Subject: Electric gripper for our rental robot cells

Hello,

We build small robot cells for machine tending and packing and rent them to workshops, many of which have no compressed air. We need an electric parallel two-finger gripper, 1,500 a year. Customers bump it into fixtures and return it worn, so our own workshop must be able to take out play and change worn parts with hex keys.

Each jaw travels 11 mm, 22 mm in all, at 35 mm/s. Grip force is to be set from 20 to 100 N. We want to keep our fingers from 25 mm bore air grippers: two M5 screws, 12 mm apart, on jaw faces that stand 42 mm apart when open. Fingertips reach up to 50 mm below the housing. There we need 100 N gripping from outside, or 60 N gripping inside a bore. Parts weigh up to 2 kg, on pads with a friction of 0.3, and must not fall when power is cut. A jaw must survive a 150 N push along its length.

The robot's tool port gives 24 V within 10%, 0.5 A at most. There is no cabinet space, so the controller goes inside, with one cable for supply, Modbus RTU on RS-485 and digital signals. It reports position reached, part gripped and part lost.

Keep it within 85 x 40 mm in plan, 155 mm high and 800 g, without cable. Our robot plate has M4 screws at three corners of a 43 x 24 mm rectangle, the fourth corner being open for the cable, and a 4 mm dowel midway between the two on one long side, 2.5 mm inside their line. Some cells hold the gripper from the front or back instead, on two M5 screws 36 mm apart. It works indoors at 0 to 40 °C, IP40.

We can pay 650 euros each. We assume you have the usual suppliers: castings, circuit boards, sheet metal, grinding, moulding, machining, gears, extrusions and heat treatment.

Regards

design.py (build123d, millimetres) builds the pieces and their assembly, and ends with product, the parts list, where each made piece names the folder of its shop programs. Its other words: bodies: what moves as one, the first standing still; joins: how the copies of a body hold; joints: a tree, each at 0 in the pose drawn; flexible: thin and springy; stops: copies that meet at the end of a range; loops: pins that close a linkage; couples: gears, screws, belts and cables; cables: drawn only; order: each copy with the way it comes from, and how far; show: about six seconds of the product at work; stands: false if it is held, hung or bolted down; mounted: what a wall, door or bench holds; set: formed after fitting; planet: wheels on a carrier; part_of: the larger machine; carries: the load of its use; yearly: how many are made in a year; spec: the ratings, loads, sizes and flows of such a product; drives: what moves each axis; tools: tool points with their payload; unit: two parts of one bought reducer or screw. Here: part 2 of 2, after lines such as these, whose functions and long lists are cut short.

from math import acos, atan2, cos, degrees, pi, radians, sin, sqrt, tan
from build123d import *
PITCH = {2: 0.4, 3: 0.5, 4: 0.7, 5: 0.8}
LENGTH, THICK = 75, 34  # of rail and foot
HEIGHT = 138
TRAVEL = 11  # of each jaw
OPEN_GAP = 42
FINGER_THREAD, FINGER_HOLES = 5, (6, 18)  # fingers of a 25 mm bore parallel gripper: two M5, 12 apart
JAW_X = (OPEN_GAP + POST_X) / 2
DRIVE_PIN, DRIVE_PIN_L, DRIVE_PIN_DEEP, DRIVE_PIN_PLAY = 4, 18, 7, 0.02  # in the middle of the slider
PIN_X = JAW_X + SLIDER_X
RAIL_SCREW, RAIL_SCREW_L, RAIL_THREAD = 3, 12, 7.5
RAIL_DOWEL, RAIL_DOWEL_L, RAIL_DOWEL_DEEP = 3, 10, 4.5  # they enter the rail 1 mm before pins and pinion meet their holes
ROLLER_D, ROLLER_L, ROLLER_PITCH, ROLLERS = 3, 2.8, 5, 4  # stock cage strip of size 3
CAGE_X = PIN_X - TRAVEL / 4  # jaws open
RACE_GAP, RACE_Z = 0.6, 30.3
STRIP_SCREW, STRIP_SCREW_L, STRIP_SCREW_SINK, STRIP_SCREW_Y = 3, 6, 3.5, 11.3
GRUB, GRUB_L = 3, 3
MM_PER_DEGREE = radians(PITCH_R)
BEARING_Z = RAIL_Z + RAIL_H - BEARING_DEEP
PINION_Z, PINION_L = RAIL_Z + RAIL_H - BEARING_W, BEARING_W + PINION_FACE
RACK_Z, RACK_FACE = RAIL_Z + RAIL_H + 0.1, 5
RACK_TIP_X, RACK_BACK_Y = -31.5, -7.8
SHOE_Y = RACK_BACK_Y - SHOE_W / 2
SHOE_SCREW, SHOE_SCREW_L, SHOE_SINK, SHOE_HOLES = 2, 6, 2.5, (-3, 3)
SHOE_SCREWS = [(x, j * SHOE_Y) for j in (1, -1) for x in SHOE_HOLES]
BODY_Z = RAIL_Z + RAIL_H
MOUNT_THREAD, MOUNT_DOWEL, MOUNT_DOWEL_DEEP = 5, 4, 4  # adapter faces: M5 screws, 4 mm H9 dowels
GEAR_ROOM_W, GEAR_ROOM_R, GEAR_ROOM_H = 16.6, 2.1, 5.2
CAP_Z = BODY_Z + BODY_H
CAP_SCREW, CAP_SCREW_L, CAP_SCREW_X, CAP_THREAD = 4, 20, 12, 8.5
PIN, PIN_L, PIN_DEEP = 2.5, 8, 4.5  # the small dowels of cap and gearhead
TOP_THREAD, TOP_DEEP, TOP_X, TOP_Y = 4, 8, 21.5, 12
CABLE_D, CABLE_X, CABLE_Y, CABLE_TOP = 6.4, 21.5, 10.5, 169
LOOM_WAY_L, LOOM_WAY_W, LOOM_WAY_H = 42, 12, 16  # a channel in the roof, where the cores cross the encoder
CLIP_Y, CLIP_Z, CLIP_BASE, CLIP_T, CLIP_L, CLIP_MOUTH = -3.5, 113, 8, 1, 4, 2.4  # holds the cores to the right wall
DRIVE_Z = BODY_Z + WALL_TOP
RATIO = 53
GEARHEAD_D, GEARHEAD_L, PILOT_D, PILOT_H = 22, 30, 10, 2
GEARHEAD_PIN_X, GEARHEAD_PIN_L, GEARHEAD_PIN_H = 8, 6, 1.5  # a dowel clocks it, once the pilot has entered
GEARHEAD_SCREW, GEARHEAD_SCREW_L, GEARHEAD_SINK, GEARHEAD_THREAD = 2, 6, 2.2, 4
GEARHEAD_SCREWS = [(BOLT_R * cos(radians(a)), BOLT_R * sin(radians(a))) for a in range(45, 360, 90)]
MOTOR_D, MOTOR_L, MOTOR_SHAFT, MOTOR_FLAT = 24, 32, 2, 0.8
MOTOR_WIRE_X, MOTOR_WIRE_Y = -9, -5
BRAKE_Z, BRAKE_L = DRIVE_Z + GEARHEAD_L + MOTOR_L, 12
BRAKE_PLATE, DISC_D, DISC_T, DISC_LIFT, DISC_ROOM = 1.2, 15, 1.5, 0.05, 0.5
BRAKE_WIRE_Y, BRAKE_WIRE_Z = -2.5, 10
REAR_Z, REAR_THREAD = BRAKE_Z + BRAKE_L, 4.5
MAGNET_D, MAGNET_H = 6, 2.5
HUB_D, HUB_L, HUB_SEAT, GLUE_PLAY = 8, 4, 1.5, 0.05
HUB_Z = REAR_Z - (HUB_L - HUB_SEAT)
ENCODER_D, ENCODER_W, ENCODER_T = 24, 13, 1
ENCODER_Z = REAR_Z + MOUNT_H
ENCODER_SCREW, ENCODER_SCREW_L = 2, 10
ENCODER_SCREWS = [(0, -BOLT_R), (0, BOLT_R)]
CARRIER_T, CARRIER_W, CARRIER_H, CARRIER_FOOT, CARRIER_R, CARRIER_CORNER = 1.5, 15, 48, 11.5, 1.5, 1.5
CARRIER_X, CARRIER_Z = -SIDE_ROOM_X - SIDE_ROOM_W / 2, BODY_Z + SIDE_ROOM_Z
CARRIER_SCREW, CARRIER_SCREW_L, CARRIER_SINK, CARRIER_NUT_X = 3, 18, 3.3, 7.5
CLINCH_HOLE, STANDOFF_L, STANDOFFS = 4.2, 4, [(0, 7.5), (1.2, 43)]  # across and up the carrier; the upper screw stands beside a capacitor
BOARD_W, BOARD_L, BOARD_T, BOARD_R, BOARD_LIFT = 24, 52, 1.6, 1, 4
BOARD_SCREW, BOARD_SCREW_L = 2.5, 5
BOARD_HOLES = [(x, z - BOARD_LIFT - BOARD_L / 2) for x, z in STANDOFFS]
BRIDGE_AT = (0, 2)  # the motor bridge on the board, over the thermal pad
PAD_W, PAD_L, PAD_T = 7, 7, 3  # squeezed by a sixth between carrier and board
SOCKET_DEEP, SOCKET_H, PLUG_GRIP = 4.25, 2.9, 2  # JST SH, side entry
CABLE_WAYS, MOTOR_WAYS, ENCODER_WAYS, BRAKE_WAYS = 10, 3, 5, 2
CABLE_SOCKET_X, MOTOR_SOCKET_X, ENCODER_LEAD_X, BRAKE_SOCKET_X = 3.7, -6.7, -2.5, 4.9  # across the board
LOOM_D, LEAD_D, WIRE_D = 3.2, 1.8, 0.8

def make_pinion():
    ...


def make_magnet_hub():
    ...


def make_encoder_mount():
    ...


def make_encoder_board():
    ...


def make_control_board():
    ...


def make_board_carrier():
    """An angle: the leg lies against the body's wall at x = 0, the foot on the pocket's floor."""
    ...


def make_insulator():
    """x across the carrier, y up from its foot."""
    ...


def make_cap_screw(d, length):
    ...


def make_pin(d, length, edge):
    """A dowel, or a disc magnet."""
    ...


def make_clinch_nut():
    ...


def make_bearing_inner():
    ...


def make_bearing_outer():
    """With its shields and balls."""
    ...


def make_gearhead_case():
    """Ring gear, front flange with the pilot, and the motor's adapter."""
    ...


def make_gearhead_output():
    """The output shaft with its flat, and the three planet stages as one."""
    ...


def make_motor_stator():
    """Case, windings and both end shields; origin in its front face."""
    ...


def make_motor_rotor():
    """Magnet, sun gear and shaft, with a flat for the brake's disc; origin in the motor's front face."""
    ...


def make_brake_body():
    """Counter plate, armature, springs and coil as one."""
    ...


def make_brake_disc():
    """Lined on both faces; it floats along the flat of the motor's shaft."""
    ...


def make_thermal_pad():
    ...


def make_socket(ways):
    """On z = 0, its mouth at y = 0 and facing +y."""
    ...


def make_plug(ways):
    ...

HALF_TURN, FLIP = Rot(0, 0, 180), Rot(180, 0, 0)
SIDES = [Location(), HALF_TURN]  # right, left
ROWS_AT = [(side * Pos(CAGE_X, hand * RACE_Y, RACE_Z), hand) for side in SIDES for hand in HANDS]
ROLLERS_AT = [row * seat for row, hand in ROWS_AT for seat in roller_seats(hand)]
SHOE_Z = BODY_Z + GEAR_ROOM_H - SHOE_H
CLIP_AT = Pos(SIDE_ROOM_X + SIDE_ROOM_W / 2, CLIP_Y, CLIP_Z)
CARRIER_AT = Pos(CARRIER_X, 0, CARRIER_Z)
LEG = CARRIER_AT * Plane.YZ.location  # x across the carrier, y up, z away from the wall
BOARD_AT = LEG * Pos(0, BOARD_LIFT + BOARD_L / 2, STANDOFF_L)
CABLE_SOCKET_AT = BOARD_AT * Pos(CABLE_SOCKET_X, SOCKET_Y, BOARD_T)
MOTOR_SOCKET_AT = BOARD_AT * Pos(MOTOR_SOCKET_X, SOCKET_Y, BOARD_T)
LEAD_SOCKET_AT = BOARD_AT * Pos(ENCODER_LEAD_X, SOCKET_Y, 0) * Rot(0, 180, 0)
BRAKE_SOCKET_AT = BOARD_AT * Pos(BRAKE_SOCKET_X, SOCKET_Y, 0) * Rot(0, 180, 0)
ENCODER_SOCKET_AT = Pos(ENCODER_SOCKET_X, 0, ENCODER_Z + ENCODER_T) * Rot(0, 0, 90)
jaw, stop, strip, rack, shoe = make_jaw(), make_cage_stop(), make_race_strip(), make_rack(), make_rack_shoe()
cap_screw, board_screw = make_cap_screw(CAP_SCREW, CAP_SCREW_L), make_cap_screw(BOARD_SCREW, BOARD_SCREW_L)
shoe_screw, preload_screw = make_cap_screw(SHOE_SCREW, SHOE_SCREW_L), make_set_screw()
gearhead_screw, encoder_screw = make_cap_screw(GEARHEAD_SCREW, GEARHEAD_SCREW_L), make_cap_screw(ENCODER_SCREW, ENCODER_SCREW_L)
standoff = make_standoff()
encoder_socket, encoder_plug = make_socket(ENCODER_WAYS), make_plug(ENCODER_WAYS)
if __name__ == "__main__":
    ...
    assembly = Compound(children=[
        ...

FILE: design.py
        *[side * Pos(0, SHOE_Y, SHOE_Z) * shoe for side in SIDES],  # Rack shoe
        *[Pos(x, y, SHOE_Z + SHOE_SINK) * FLIP * shoe_screw for x, y in SHOE_SCREWS],  # Shoe screw
        Pos(0, 0, PINION_Z) * make_pinion(),  # Pinion-1
        Pos(0, 0, BEARING_Z) * make_bearing_inner(),  # Pinion bearing inner ring-1
        Pos(0, 0, BEARING_Z) * make_bearing_outer(),  # Pinion bearing outer ring-1
        Pos(0, 0, DRIVE_Z) * make_gearhead_case(),  # Gearhead case-1
        Pos(0, 0, DRIVE_Z) * make_gearhead_output(),  # Gearhead output-1
        Pos(0, 0, DRIVE_Z + GEARHEAD_L) * make_motor_stator(),  # Motor stator-1
        Pos(0, 0, DRIVE_Z + GEARHEAD_L) * make_motor_rotor(),  # Motor rotor-1
        Pos(0, 0, BRAKE_Z) * make_brake_body(),  # Brake body-1
        Pos(0, 0, BRAKE_Z + BRAKE_PLATE + DISC_LIFT) * make_brake_disc(),  # Brake disc-1
        *[Pos(x, y, BODY_Z + GEAR_ROOM_H + GEARHEAD_SINK) * FLIP * gearhead_screw for x, y in GEARHEAD_SCREWS],  # Gearhead screw
        Pos(GEARHEAD_PIN_X, 0, DRIVE_Z + GEARHEAD_PIN_H - GEARHEAD_PIN_L) * make_pin(PIN, GEARHEAD_PIN_L, PIN / 10),  # Gearhead dowel-1
        Pos(0, 0, HUB_Z) * make_magnet_hub(),  # Magnet hub-1
        Pos(0, 0, HUB_Z + HUB_L - HUB_SEAT) * make_pin(MAGNET_D, MAGNET_H, 0.2),  # Encoder magnet-1
        Pos(0, 0, REAR_Z) * make_encoder_mount(),  # Encoder mount-1
        Pos(0, 0, ENCODER_Z) * make_encoder_board(),  # Encoder board-1
        *[Pos(x, y, ENCODER_Z + ENCODER_T) * encoder_screw for x, y in ENCODER_SCREWS],  # Encoder screw
        CARRIER_AT * make_board_carrier(),  # Board carrier-1
        CARRIER_AT * Pos(CARRIER_NUT_X, 0, CARRIER_T) * make_clinch_nut(),  # Clinch nut-1
        Pos(CARRIER_X + CARRIER_NUT_X, 0, BODY_Z + GEAR_ROOM_H + CARRIER_SINK) * FLIP * make_cap_screw(CARRIER_SCREW, CARRIER_SCREW_L),  # Carrier screw-1
        *[LEG * Pos(x, z, 0) * standoff for x, z in STANDOFFS],  # Standoff
        LEG * Pos(0, 0, CARRIER_T) * make_insulator(),  # Insulator-1
        BOARD_AT * Pos(*BRIDGE_AT, CARRIER_T - STANDOFF_L) * make_thermal_pad(),  # Thermal pad-1
        BOARD_AT * make_control_board(),  # Control board-1
        *[BOARD_AT * Pos(x, y, BOARD_T) * board_screw for x, y in BOARD_HOLES],  # Board screw
        CABLE_SOCKET_AT * make_socket(CABLE_WAYS),  # Cable socket-1
        CABLE_SOCKET_AT * make_plug(CABLE_WAYS),  # Cable plug-1
        MOTOR_SOCKET_AT * make_socket(MOTOR_WAYS),  # Motor socket-1
        MOTOR_SOCKET_AT * make_plug(MOTOR_WAYS),  # Motor plug-1
        BRAKE_SOCKET_AT * make_socket(BRAKE_WAYS),  # Brake socket-1
        BRAKE_SOCKET_AT * make_plug(BRAKE_WAYS),  # Brake plug-1
        *[place * encoder_socket for place in (LEAD_SOCKET_AT, ENCODER_SOCKET_AT)],  # Encoder socket
        *[place * encoder_plug for place in (LEAD_SOCKET_AT, ENCODER_SOCKET_AT)],  # Encoder plug
    ])


def copies(name, count):
    return [f"{name}-{k + 1}" for k in range(count)]


def put(names, way, travel):
    return {"put": [names] if isinstance(names, str) else names, "from": way, "travel": travel}


def tap(d, start, end):
    return {"male": False, "d": d, "pitch": PITCH[d], "from": list(start), "to": list(end)}


def cable(d, finish, *points):
    return {"d": d, "finish": finish, "through": [["frame", list(at), list(way)] for at, way in points]}


def plug_end(place, across=0):
    """Where a wire leaves the plug in that socket."""
    return tuple((place * Pos(across, PLUG_GRIP, SOCKET_H / 2)).position)


def row(n):
    """The step that lays a cage, with its captive rollers, into the pack from behind."""
    cage = f"{'Mirrored roller cage' if ROWS_AT[n][1] > 0 else 'Roller cage'}-{n // 2 + 1}"
    return put([cage, *copies("Roller", (n + 1) * ROLLERS)[-ROLLERS:]], BEHIND, 8)


def rolling(k):
    """Hinge and couple of a roller: it turns the way in which its jaw's flank drags it."""
    place, side = ROLLERS_AT[k], k // (2 * ROLLERS)
    axis, name = Plane(place).z_dir, f"roller {k + 1}"
    sense = 1 if axis.cross(Vector(0, -place.position.Y, 0)).X * (2 * side - 1) > 0 else -1
    hinge = {"name": name, "type": "hinge", "on": CAGE_JOINTS[side], "moves": name, "at": list(place.position), "axis": list(axis * sense)}
    couple = {"follows": name, "drive": JAW_JOINTS[side], "ratio": degrees(1 / ROLLER_D), "between": [f"Roller-{k + 1}", f"Jaw-{side + 1}"], "friction": True, "planet": True}
    return hinge, couple


JAW_JOINTS, CAGE_JOINTS = ("grip", "left jaw"), ("right rollers", "left rollers")
ROLLER_HINGES, ROLLER_COUPLES = zip(*map(rolling, range(len(ROLLERS_AT))))
ABOVE, BELOW, RIGHT, LEFT, BEHIND = (0, 0, 1), (0, 0, -1), (1, 0, 0), (-1, 0, 0), (0, 1, 0)
GEARMOTOR = "brushless motor 24 V 10 W, 23 mN m, with rear shaft and 22 mm planetary gearbox 53:1, and spring-applied holding brake 0.03 N m, 24 V 1.5 W, setting within 10 ms"
BEARING = "ball bearing MR126ZZ 6 x 12 x 4, clearance MC5"
CAGE = f"crossed roller cage size {ROLLER_D}, pitch {ROLLER_PITCH}, POM, cut to {ROLLERS} captive rollers {ROLLER_D} x {ROLLER_L} of grade G2"
JACKET_END = (CABLE_X, CABLE_Y, CAP_Z - 14)
LOOM_TOP = CAP_Z + LOOM_WAY_H - LOOM_D / 2 - 0.3
LOOM_CLIP = tuple((CLIP_AT * Pos(-CLIP_T - LOOM_D / 2, 0, 0)).position)
LOOM_END = (-6.5, 1.5, LOOM_TOP)

product = {
    "name": "Electric parallel gripper, 22 mm stroke",
    "yearly": 1500,
    "pieces": {
        "Body": {"folder": "body", "material": "aluminium 6061-T6", "finish": "anodised aluminium"},
        "Top cap": {"folder": "top_cap", "material": "aluminium 6061-T6", "finish": "anodised aluminium"},
        "Guide rail": {"folder": "guide_rail", "material": "stainless steel 420", "finish": "stainless steel"},
        # Strips and jaws are hard at their vee grooves only; threads lie in the soft core. Both jaws are ground in one holding, as a pair
        "Race strip": {"folder": "race_strip", "material": "bearing steel 100Cr6", "finish": "steel"},
        "Jaw": {"folder": "jaw", "material": "stainless steel 420", "finish": "stainless steel"},
        "Cage stop": {"folder": "cage_stop", "material": "stainless steel 304", "finish": "stainless steel", "flexible": True},
        "Rack shoe": {"folder": "rack_shoe", "material": "phosphor bronze", "finish": "bronze"},
        "Rack": {"folder": "rack", "material": "alloy steel 42CrMo4", "finish": "blackened steel"},
        "Pinion": {"folder": "pinion", "material": "case-hardening steel 16MnCr5", "finish": "steel"},
        "Magnet hub": {"folder": "magnet_hub", "material": "brass C360", "finish": "brass"},
        "Encoder mount": {"folder": "encoder_mount", "material": "aluminium 6061-T6", "finish": "aluminium"},
        "Encoder board": {"folder": "encoder_board", "material": "FR4", "finish": "green plastic"},
        "Control board": {"folder": "control_board", "material": "FR4", "finish": "green plastic"},
        "Board carrier": {"folder": "board_carrier", "material": "aluminium 5052-H32", "finish": "aluminium"},
        "Insulator": {"folder": "insulator", "material": "PET", "finish": "white plastic"},
        "Cable bush": {"folder": "cable_bush", "material": "stainless steel 304", "finish": "stainless steel", "set": True},
        "Gearhead case": {"bought": GEARMOTOR, "material": "steel", "finish": "steel", "grams": 36,
                          "threads": [tap(GEARHEAD_SCREW, (x, y, 0), (x, y, GEARHEAD_THREAD)) for x, y in GEARHEAD_SCREWS]},
        "Gearhead output": {"bought": GEARMOTOR, "material": "steel", "finish": "blackened steel", "grams": 22},
        "Motor stator": {"bought": GEARMOTOR, "material": "steel", "finish": "black paint", "grams": 48},
        "Motor rotor": {"bought": GEARMOTOR, "material": "steel", "finish": "steel", "grams": 14},
        "Brake body": {"bought": GEARMOTOR, "material": "steel", "finish": "zinc steel", "grams": 27,
                       "threads": [tap(ENCODER_SCREW, (x, y, BRAKE_L), (x, y, BRAKE_L - REAR_THREAD)) for x, y in ENCODER_SCREWS]},
        "Brake disc": {"bought": GEARMOTOR, "material": "steel", "finish": "blackened steel", "grams": 1},
        "Pinion bearing inner ring": {"bought": BEARING, "material": "bearing steel 100Cr6", "finish": "steel", "grams": 0.5},
        "Pinion bearing outer ring": {"bought": BEARING, "material": "bearing steel 100Cr6", "finish": "steel", "grams": 1.2},
        "Roller cage": {"bought": CAGE, "material": "acetal (POM)", "finish": "black plastic", "grams": 0.1},
        "Mirrored roller cage": {"bought": CAGE, "material": "acetal (POM)", "finish": "black plastic", "grams": 0.1},  # cut one pocket further along the strip
        "Roller": {"bought": CAGE, "material": "bearing steel 100Cr6", "finish": "chrome", "grams": 0.15},
        "Drive pin": {"bought": f"hardened dowel pin ISO 8734 {DRIVE_PIN} m6 x {DRIVE_PIN_L}", "material": "bearing steel 100Cr6", "finish": "steel", "grams": 1.8},
        "Cable clip": {"bought": "self-adhesive nylon cable clip, 3 mm", "material": "PA6", "finish": "white plastic", "grams": 0.1},
        "Encoder magnet": {"bought": f"MAGNET {MAGNET_D}x{MAGNET_H}"},  # magnetised across its diameter
        "Thermal pad": {"bought": f"self-adhesive thermal gap pad {PAD_W} x {PAD_L} x {PAD_T}, 3 W/mK", "material": "silicone", "finish": "light blue plastic", "grams": 0.3},
        "Cable socket": {"bought": "JST SH socket SM10B-SRSS-TB, 1 A 50 V", "material": "PA6", "finish": "ivory plastic", "grams": 0.2},
        "Cable plug": {"bought": "JST SH plug SHR-10V-S-B, 1 A 50 V", "material": "PA6", "finish": "white plastic", "grams": 0.1},
        "Motor socket": {"bought": "JST SH socket SM03B-SRSS-TB, 1 A 50 V", "material": "PA6", "finish": "ivory plastic", "grams": 0.1},
        "Motor plug": {"bought": "JST SH plug SHR-03V-S-B, 1 A 50 V", "material": "PA6", "finish": "white plastic", "grams": 0.05},
        "Encoder socket": {"bought": "JST SH socket SM05B-SRSS-TB, 1 A 50 V", "material": "PA6", "finish": "ivory plastic", "grams": 0.1},
        "Encoder plug": {"bought": "JST SH plug SHR-05V-S-B, 1 A 50 V", "material": "PA6", "finish": "white plastic", "grams": 0.05},
        "Brake socket": {"bought": "JST SH socket SM02B-SRSS-TB, 1 A 50 V", "material": "PA6", "finish": "ivory plastic", "grams": 0.1},
        "Brake plug": {"bought": "JST SH plug SHR-02V-S-B, 1 A 50 V", "material": "PA6", "finish": "white plastic", "grams": 0.05},
        "Cap screw": {"bought": f"ISO4762 M{CAP_SCREW}x{CAP_SCREW_L}", "finish": "chrome"},
        "Rail screw": {"bought": f"ISO4762 M{RAIL_SCREW}x{RAIL_SCREW_L}"},
        "Strip screw": {"bought": f"ISO4762 M{STRIP_SCREW}x{STRIP_SCREW_L}"},
        "Shoe screw": {"bought": f"ISO4762 M{SHOE_SCREW}x{SHOE_SCREW_L}"},
        "Gearhead screw": {"bought": f"ISO4762 M{GEARHEAD_SCREW}x{GEARHEAD_SCREW_L}"},
        "Encoder screw": {"bought": f"ISO4762 M{ENCODER_SCREW}x{ENCODER_SCREW_L}"},
        "Carrier screw": {"bought": f"ISO4762 M{CARRIER_SCREW}x{CARRIER_SCREW_L}"},
        "Board screw": {"bought": f"ISO4762 M{BOARD_SCREW}x{BOARD_SCREW_L}"},
        "Preload screw": {"bought": f"ISO4026 M{GRUB}x{GRUB_L}"},
        "Cap dowel": {"bought": f"ISO2338 {PIN}x{PIN_L}"},
        "Gearhead dowel": {"bought": f"ISO2338 {PIN}x{GEARHEAD_PIN_L}"},
        "Rail dowel": {"bought": f"ISO2338 {RAIL_DOWEL}x{RAIL_DOWEL_L}"},
        "Standoff": {"bought": f"STANDOFF M{BOARD_SCREW}x{STANDOFF_L}"},
        "Clinch nut": {"bought": f"CLINCH M{CARRIER_SCREW}"},
    },
    "bodies": {
        "frame": ["Body-1"],
        "right jaw": ["Jaw-1", "Cage stop-1", "Drive pin-1"],
        "left jaw": ["Jaw-2", "Cage stop-2", "Drive pin-2"],
        "right rack": ["Rack-1"],
        "left rack": ["Rack-2"],
        "right rollers": ["Roller cage-1", "Mirrored roller cage-1"],
        "left rollers": ["Roller cage-2", "Mirrored roller cage-2"],
        **{f"roller {k + 1}": [name] for k, name in enumerate(copies("Roller", len(ROLLERS_AT)))},
        "pinion": ["Pinion-1", "Gearhead output-1", "Pinion bearing inner ring-1"],
        "rotor": ["Motor rotor-1", "Brake disc-1", "Magnet hub-1", "Encoder magnet-1"],
    },
    "joins": [
        *[[dowel, "Body-1", "press"] for dowel in copies("Cap dowel", 2) + copies("Rail dowel", 2) + ["Gearhead dowel-1"]],
        *[[f"Drive pin-{k}", f"Jaw-{k}", "press"] for k in (1, 2)],
        *[[f"Cage stop-{k}", f"Jaw-{k}", "clamp"] for k in (1, 2)],
        ["Pinion bearing outer ring-1", "Guide rail-1", "press"],
        ["Cable clip-1", "Body-1", "glue"],
        ["Pinion-1", "Gearhead output-1", "glue"],  # the flat carries the torque; retaining compound fills the play
        ["Magnet hub-1", "Motor rotor-1", "glue"],
        ["Encoder magnet-1", "Magnet hub-1", "glue"],
        *[[name, "Board carrier-1", "press"] for name in ["Clinch nut-1", *copies("Standoff", 2)]],  # self-clinching: the sheet flows into their grooves
        ["Insulator-1", "Board carrier-1", "glue"],  # film and pad are self-adhesive
        ["Thermal pad-1", "Board carrier-1", "glue"],
        *[[name, "Control board-1", "solder"] for name in ("Cable socket-1", "Motor socket-1", "Brake socket-1", "Encoder socket-1")],
        ["Encoder socket-2", "Encoder board-1", "solder"],
        # A plug is pushed in by hand, locks by friction and pulls out again
        *[[f"{name} plug-{k}", f"{name} socket-{k}", "press"] for name, k in (("Cable", 1), ("Motor", 1), ("Brake", 1), ("Encoder", 1), ("Encoder", 2))],
    ],
    "joints": [
        {"name": "grip", "type": "slide", "on": "frame", "moves": "right jaw", "at": [JAW_X, 0, RACE_Z], "axis": LEFT, "range": [0, TRAVEL]},
        {"name": "left jaw", "type": "slide", "on": "frame", "moves": "left jaw", "at": [-JAW_X, 0, RACE_Z], "axis": RIGHT, "range": [0, TRAVEL]},
        {"name": "right rack", "type": "slide", "on": "frame", "moves": "right rack", "at": [0, RACK_BACK_Y, RACK_Z], "axis": LEFT, "range": [0, TRAVEL]},
        {"name": "left rack", "type": "slide", "on": "frame", "moves": "left rack", "at": [0, -RACK_BACK_Y, RACK_Z], "axis": RIGHT, "range": [0, TRAVEL]},
        {"name": "right rollers", "type": "slide", "on": "frame", "moves": "right rollers", "at": [CAGE_X, 0, RACE_Z], "axis": LEFT, "range": [0, TRAVEL / 2]},
        {"name": "left rollers", "type": "slide", "on": "frame", "moves": "left rollers", "at": [-CAGE_X, 0, RACE_Z], "axis": RIGHT, "range": [0, TRAVEL / 2]},
        {"name": "pinion", "type": "hinge", "on": "frame", "moves": "pinion", "at": [0, 0, BEARING_Z], "axis": BELOW},
        {"name": "rotor", "type": "hinge", "on": "frame", "moves": "rotor", "at": [0, 0, REAR_Z], "axis": BELOW},
        *ROLLER_HINGES,
    ],
    "stops": [
        {"joint": joint, "at": end, "between": [name, "Guide rail-1"]} for joint, name in (("grip", "Drive pin-1"), ("left jaw", "Drive pin-2")) for end in (0, TRAVEL)
    ],
    "loops": [{"between": [f"{side} rack", f"{side} jaw"], "at": [way * PIN_X, 0, RACK_Z + RACK_FACE / 2], "axis": ABOVE} for side, way in (("right", 1), ("left", -1))],
    # The power runs from rotor to pinion to both racks; here all is counted back from the right jaw
    "couples": [
        {"follows": "pinion", "drive": "right rack", "ratio": 1 / MM_PER_DEGREE, "between": ["Pinion-1", "Rack-1"]},
        {"follows": "left rack", "drive": "pinion", "ratio": MM_PER_DEGREE, "between": ["Rack-2", "Pinion-1"]},
        {"follows": "rotor", "drive": "pinion", "ratio": RATIO, "between": ["Motor rotor-1", "Gearhead output-1"], "unit": True},
        {"follows": "right rollers", "drive": "grip", "ratio": 0.5, "between": ["Roller-3", "Race strip-1"], "friction": True, "planet": True},
        {"follows": "left rollers", "drive": "left jaw", "ratio": 0.5, "between": [f"Roller-{2 * ROLLERS + 3}", "Race strip-2"], "friction": True, "planet": True},
        *ROLLER_COUPLES,
    ],
    # 23 mN m x 53 x 0.7 = 0.85 N m on a 4 mm pitch radius: 100 N at each jaw after the racks' loss. 4430 rpm: 35 mm/s a jaw.
    "drives": [{"joint": "grip", "by": ["Motor stator-1", "Motor rotor-1"], "rated": 100, "peak": 130, "speed": 35, "brake": True}],
    # Fingers: 100 N outside, or 60 N inside, up to 50 mm under the rail
    "tools": [{"on": "Jaw-1", "at": [OPEN_GAP / 2, 0, sum(FINGER_HOLES) / 2], "payload_kg": 2}],
    # Rails: 24 V 0.5 A from the robot, by the cable and J1, through fuse, reverse diode and surge diode; 3.3 V 0.1 A from the step-down U2.
    # Motor: 0.6 A a phase, 0.8 A at the peak, from the bridge U3 (2.5 A) by J2 and three AWG 28 wires (1 A).
    # Encoder: 3.3 V, A, B and index, at J3 by a five-core lead. RS-485, two inputs and three short-proof, clamped low-side outputs: J1 and the cable.
    # Brake: 24 V 63 mA to release, from the fourth clamped output of U7 by J4 and two AWG 28 wires. It stays released while the jaws move or grip:
    # the motor keeps pressing, so the jaws run on when the part is lost, and the encoder reports the drop.
    # There is no fan or stop button. When the cell's stop circuit cuts the 24 V, the brake's coil is switched off at 20.5 V.
    # C2 and C18 hold the motor at 0.25 A until the brake has set; then the motor is dead and the brake keeps the grip.
    "cables": [
        cable(CABLE_D, "black rubber", ((CABLE_X, CABLE_Y, CABLE_TOP), BELOW), (JACKET_END, BELOW)),
        cable(LOOM_D, "grey plastic", (JACKET_END, BELOW), ((CABLE_X - 0.3, CABLE_Y - 0.3, 92), BELOW), ((19.5, 0, 81.5), (-0.17, -1, 0)), ((18.5, -10, 92), ABOVE),
              (LOOM_CLIP, ABOVE), ((*LOOM_CLIP[:2], CAP_Z - 1), ABOVE), ((7, -2, LOOM_TOP), (-1, 0.2, 0)), (LOOM_END, (-1, 0.2, 0))),
        *[cable(WIRE_D, "grey plastic", ((LOOM_END[0], LOOM_END[1] + k / 4, LOOM_TOP + 0.4 * (-1) ** n), (-1, 0.2, 0)), (plug_end(CABLE_SOCKET_AT, k), BELOW))
          for n, k in enumerate(way - (CABLE_WAYS - 1) / 2 for way in range(CABLE_WAYS))],
        cable(LEAD_D, "blue plastic", (plug_end(ENCODER_SOCKET_AT), LEFT), ((-13, ENCODER_LEAD_X, 130), (-1, 0, -0.2)), (plug_end(LEAD_SOCKET_AT), BELOW)),
        *[cable(WIRE_D, f"{colour} plastic", *[((MOTOR_WIRE_X, MOTOR_WIRE_Y + k, z), ABOVE) for z in (BRAKE_Z, REAR_Z)],
                ((-12.5, -5.8 + k, REAR_Z + 3.5), (-1, -0.25, 0)), (plug_end(MOTOR_SOCKET_AT, k), BELOW))
          for k, colour in ((-1, "red"), (0, "yellow"), (1, "black"))],
        *[cable(WIRE_D, f"{colour} plastic", ((-sqrt((MOTOR_D / 2) ** 2 - BRAKE_WIRE_Y ** 2), BRAKE_WIRE_Y, BRAKE_Z + BRAKE_WIRE_Z + k), LEFT),
                ((-16, BRAKE_WIRE_Y, 122 + k), (-1, 0, 0.4)), ((-20.5, 1, 123.5 + k), (-0.4, 1, 0)), (plug_end(BRAKE_SOCKET_AT, -k), BELOW))
          for k, colour in ((-0.5, "brown"), (0.5, "white"))],
    ],
    # Every screw is set with medium thread locker. The sockets are reflowed with the boards' other parts
    "order": [
        {"put": ["Body-1"]},
        put([*copies("Rail dowel", 2), "Gearhead dowel-1"], BELOW, 15),
        put(copies("Cap dowel", 2), ABOVE, 12),
        {"put": ["Cable clip-1"], "path": [(-2, 0, 0), (0, 0, 15)]},
        # The pinion is bonded on the bench. The drive is lowered on its pilot, and turned until it drops on the dowel
        {"group": "drive", "steps": [
            {"put": ["Gearhead case-1", "Gearhead output-1", "Motor stator-1", "Motor rotor-1", "Brake body-1", "Brake disc-1"]},
            put("Pinion-1", BELOW, 15),
            put("Magnet hub-1", ABOVE, 10),
            put("Encoder magnet-1", ABOVE, 10),
            put("Encoder mount-1", ABOVE, 15),
            put("Encoder board-1", ABOVE, 10),
            put("Encoder socket-2", ABOVE, 10),
            put(copies("Encoder screw", 2), ABOVE, 20),
        ]},
        put("@drive", ABOVE, 90),
        put(copies("Gearhead screw", 4), BELOW, 20),
        {"group": "controller", "steps": [
            {"put": ["Board carrier-1"]},
            put("Clinch nut-1", ABOVE, 50),
            put(copies("Standoff", 2), LEFT, 10),
            put("Insulator-1", RIGHT, 15),
            put("Thermal pad-1", RIGHT, 15),
            {"group": "board", "steps": [{"put": ["Control board-1"]}, put(["Cable socket-1", "Motor socket-1"], RIGHT, 10), put(["Encoder socket-1", "Brake socket-1"], LEFT, 10)]},
            put("@board", RIGHT, 20),
            put(copies("Board screw", 2), RIGHT, 15),
            put("Encoder plug-1", ABOVE, 10),
        ]},
        put("@controller", ABOVE, 70),
        put("Carrier screw-1", BELOW, 30),
        # A bench supply keeps the brake released until the rail is on
        # The racks are meshed in the open, each with its heel at an end of the gear room; each shoe is set on a 0.05 feeler with its rack in tight mesh
        put(copies("Rack", 2), BELOW, 12),
        put(copies("Rack shoe", 2), BELOW, 10),

        put(copies("Shoe screw", 4), BELOW, 15),
        # Strips, cages and jaws are stacked in a nest, and the rail is lowered over them
        {"group": "guide", "steps": [
            {"put": ["Race strip-1"]},
            row(0),
            row(3),
            *[step for k in (1, 2) for step in (
                {"group": f"jaw {k}", "steps": [{"put": [f"Jaw-{k}"]}, put(f"Drive pin-{k}", ABOVE, 10), put(f"Cage stop-{k}", ABOVE, 20)]}, put(f"@jaw {k}", BEHIND, 15))],
            row(1),
            row(2),
            put("Race strip-2", BEHIND, 10),
            {"group": "rail", "steps": [{"put": ["Guide rail-1"]}, put(["Pinion bearing outer ring-1", "Pinion bearing inner ring-1"], ABOVE, 10)]},
            put("@rail", ABOVE, 20),
            # The gib's screws stay loose until the preload screws have taken up all play and each jaw drags 0.3 to 0.5 N
            put(copies("Preload screw", 4), BEHIND, 10),
            put(copies("Strip screw", 8), ABOVE, 15),
        ]},
        put("@guide", BELOW, 20),  # with both jaws open
        put(copies("Rail screw", 4), BELOW, 40),
        # The bush comes crimped on the cable. All leads are plugged and clipped before the cap is threaded over the cable's open end
        put("Cable bush-1", ABOVE, 20),
        put(["Brake plug-1", "Motor plug-1", "Cable plug-1"], ABOVE, 20),
        put("Encoder plug-2", LEFT, 10),
        put("Top cap-1", ABOVE, 20),
        put(copies("Cap screw", 4), ABOVE, 30),
    ],
    "show": [
        {"move": {"grip": TRAVEL - 2}, "seconds": 0.8},  # approach
        {"move": {"grip": TRAVEL}, "seconds": 1},  # grip at low speed
        {"move": {"grip": TRAVEL}, "seconds": 0.6},
        {"move": {"grip": 0}, "seconds": 1},
        {"move": {"grip": TRAVEL / 2}, "seconds": 1},  # a wider part
        {"move": {"grip": TRAVEL / 2}, "seconds": 0.6},
        {"move": {"grip": 0}, "seconds": 1},
    ],
    "carries": [{"on": ["Jaw-1", "Jaw-2"], "newtons": 150}],
    "stands": False,
    "mounted": ["Top cap-1"],
    "part_of": "robot arm",
    "spec": {
        "size": [LENGTH, THICK, HEIGHT],
        "grams": 665,
        "mates": [["Jaw-1", f"M{FINGER_THREAD}"], ["Jaw-2", f"M{FINGER_THREAD}"], ["Body-1", f"M{MOUNT_THREAD}"], ["Top cap-1", f"M{TOP_THREAD}"]],
        "volts": 24, "watts": 12, "ip": 40,
        "loads": [{"on": "Jaw-1", "newtons": 100, "way": RIGHT, "at": [OPEN_GAP / 2, 0, FINGER_HOLES[0]]},
                  {"on": "Jaw-2", "newtons": 100, "way": LEFT, "at": [-OPEN_GAP / 2, 0, FINGER_HOLES[0]]}],
    },
}
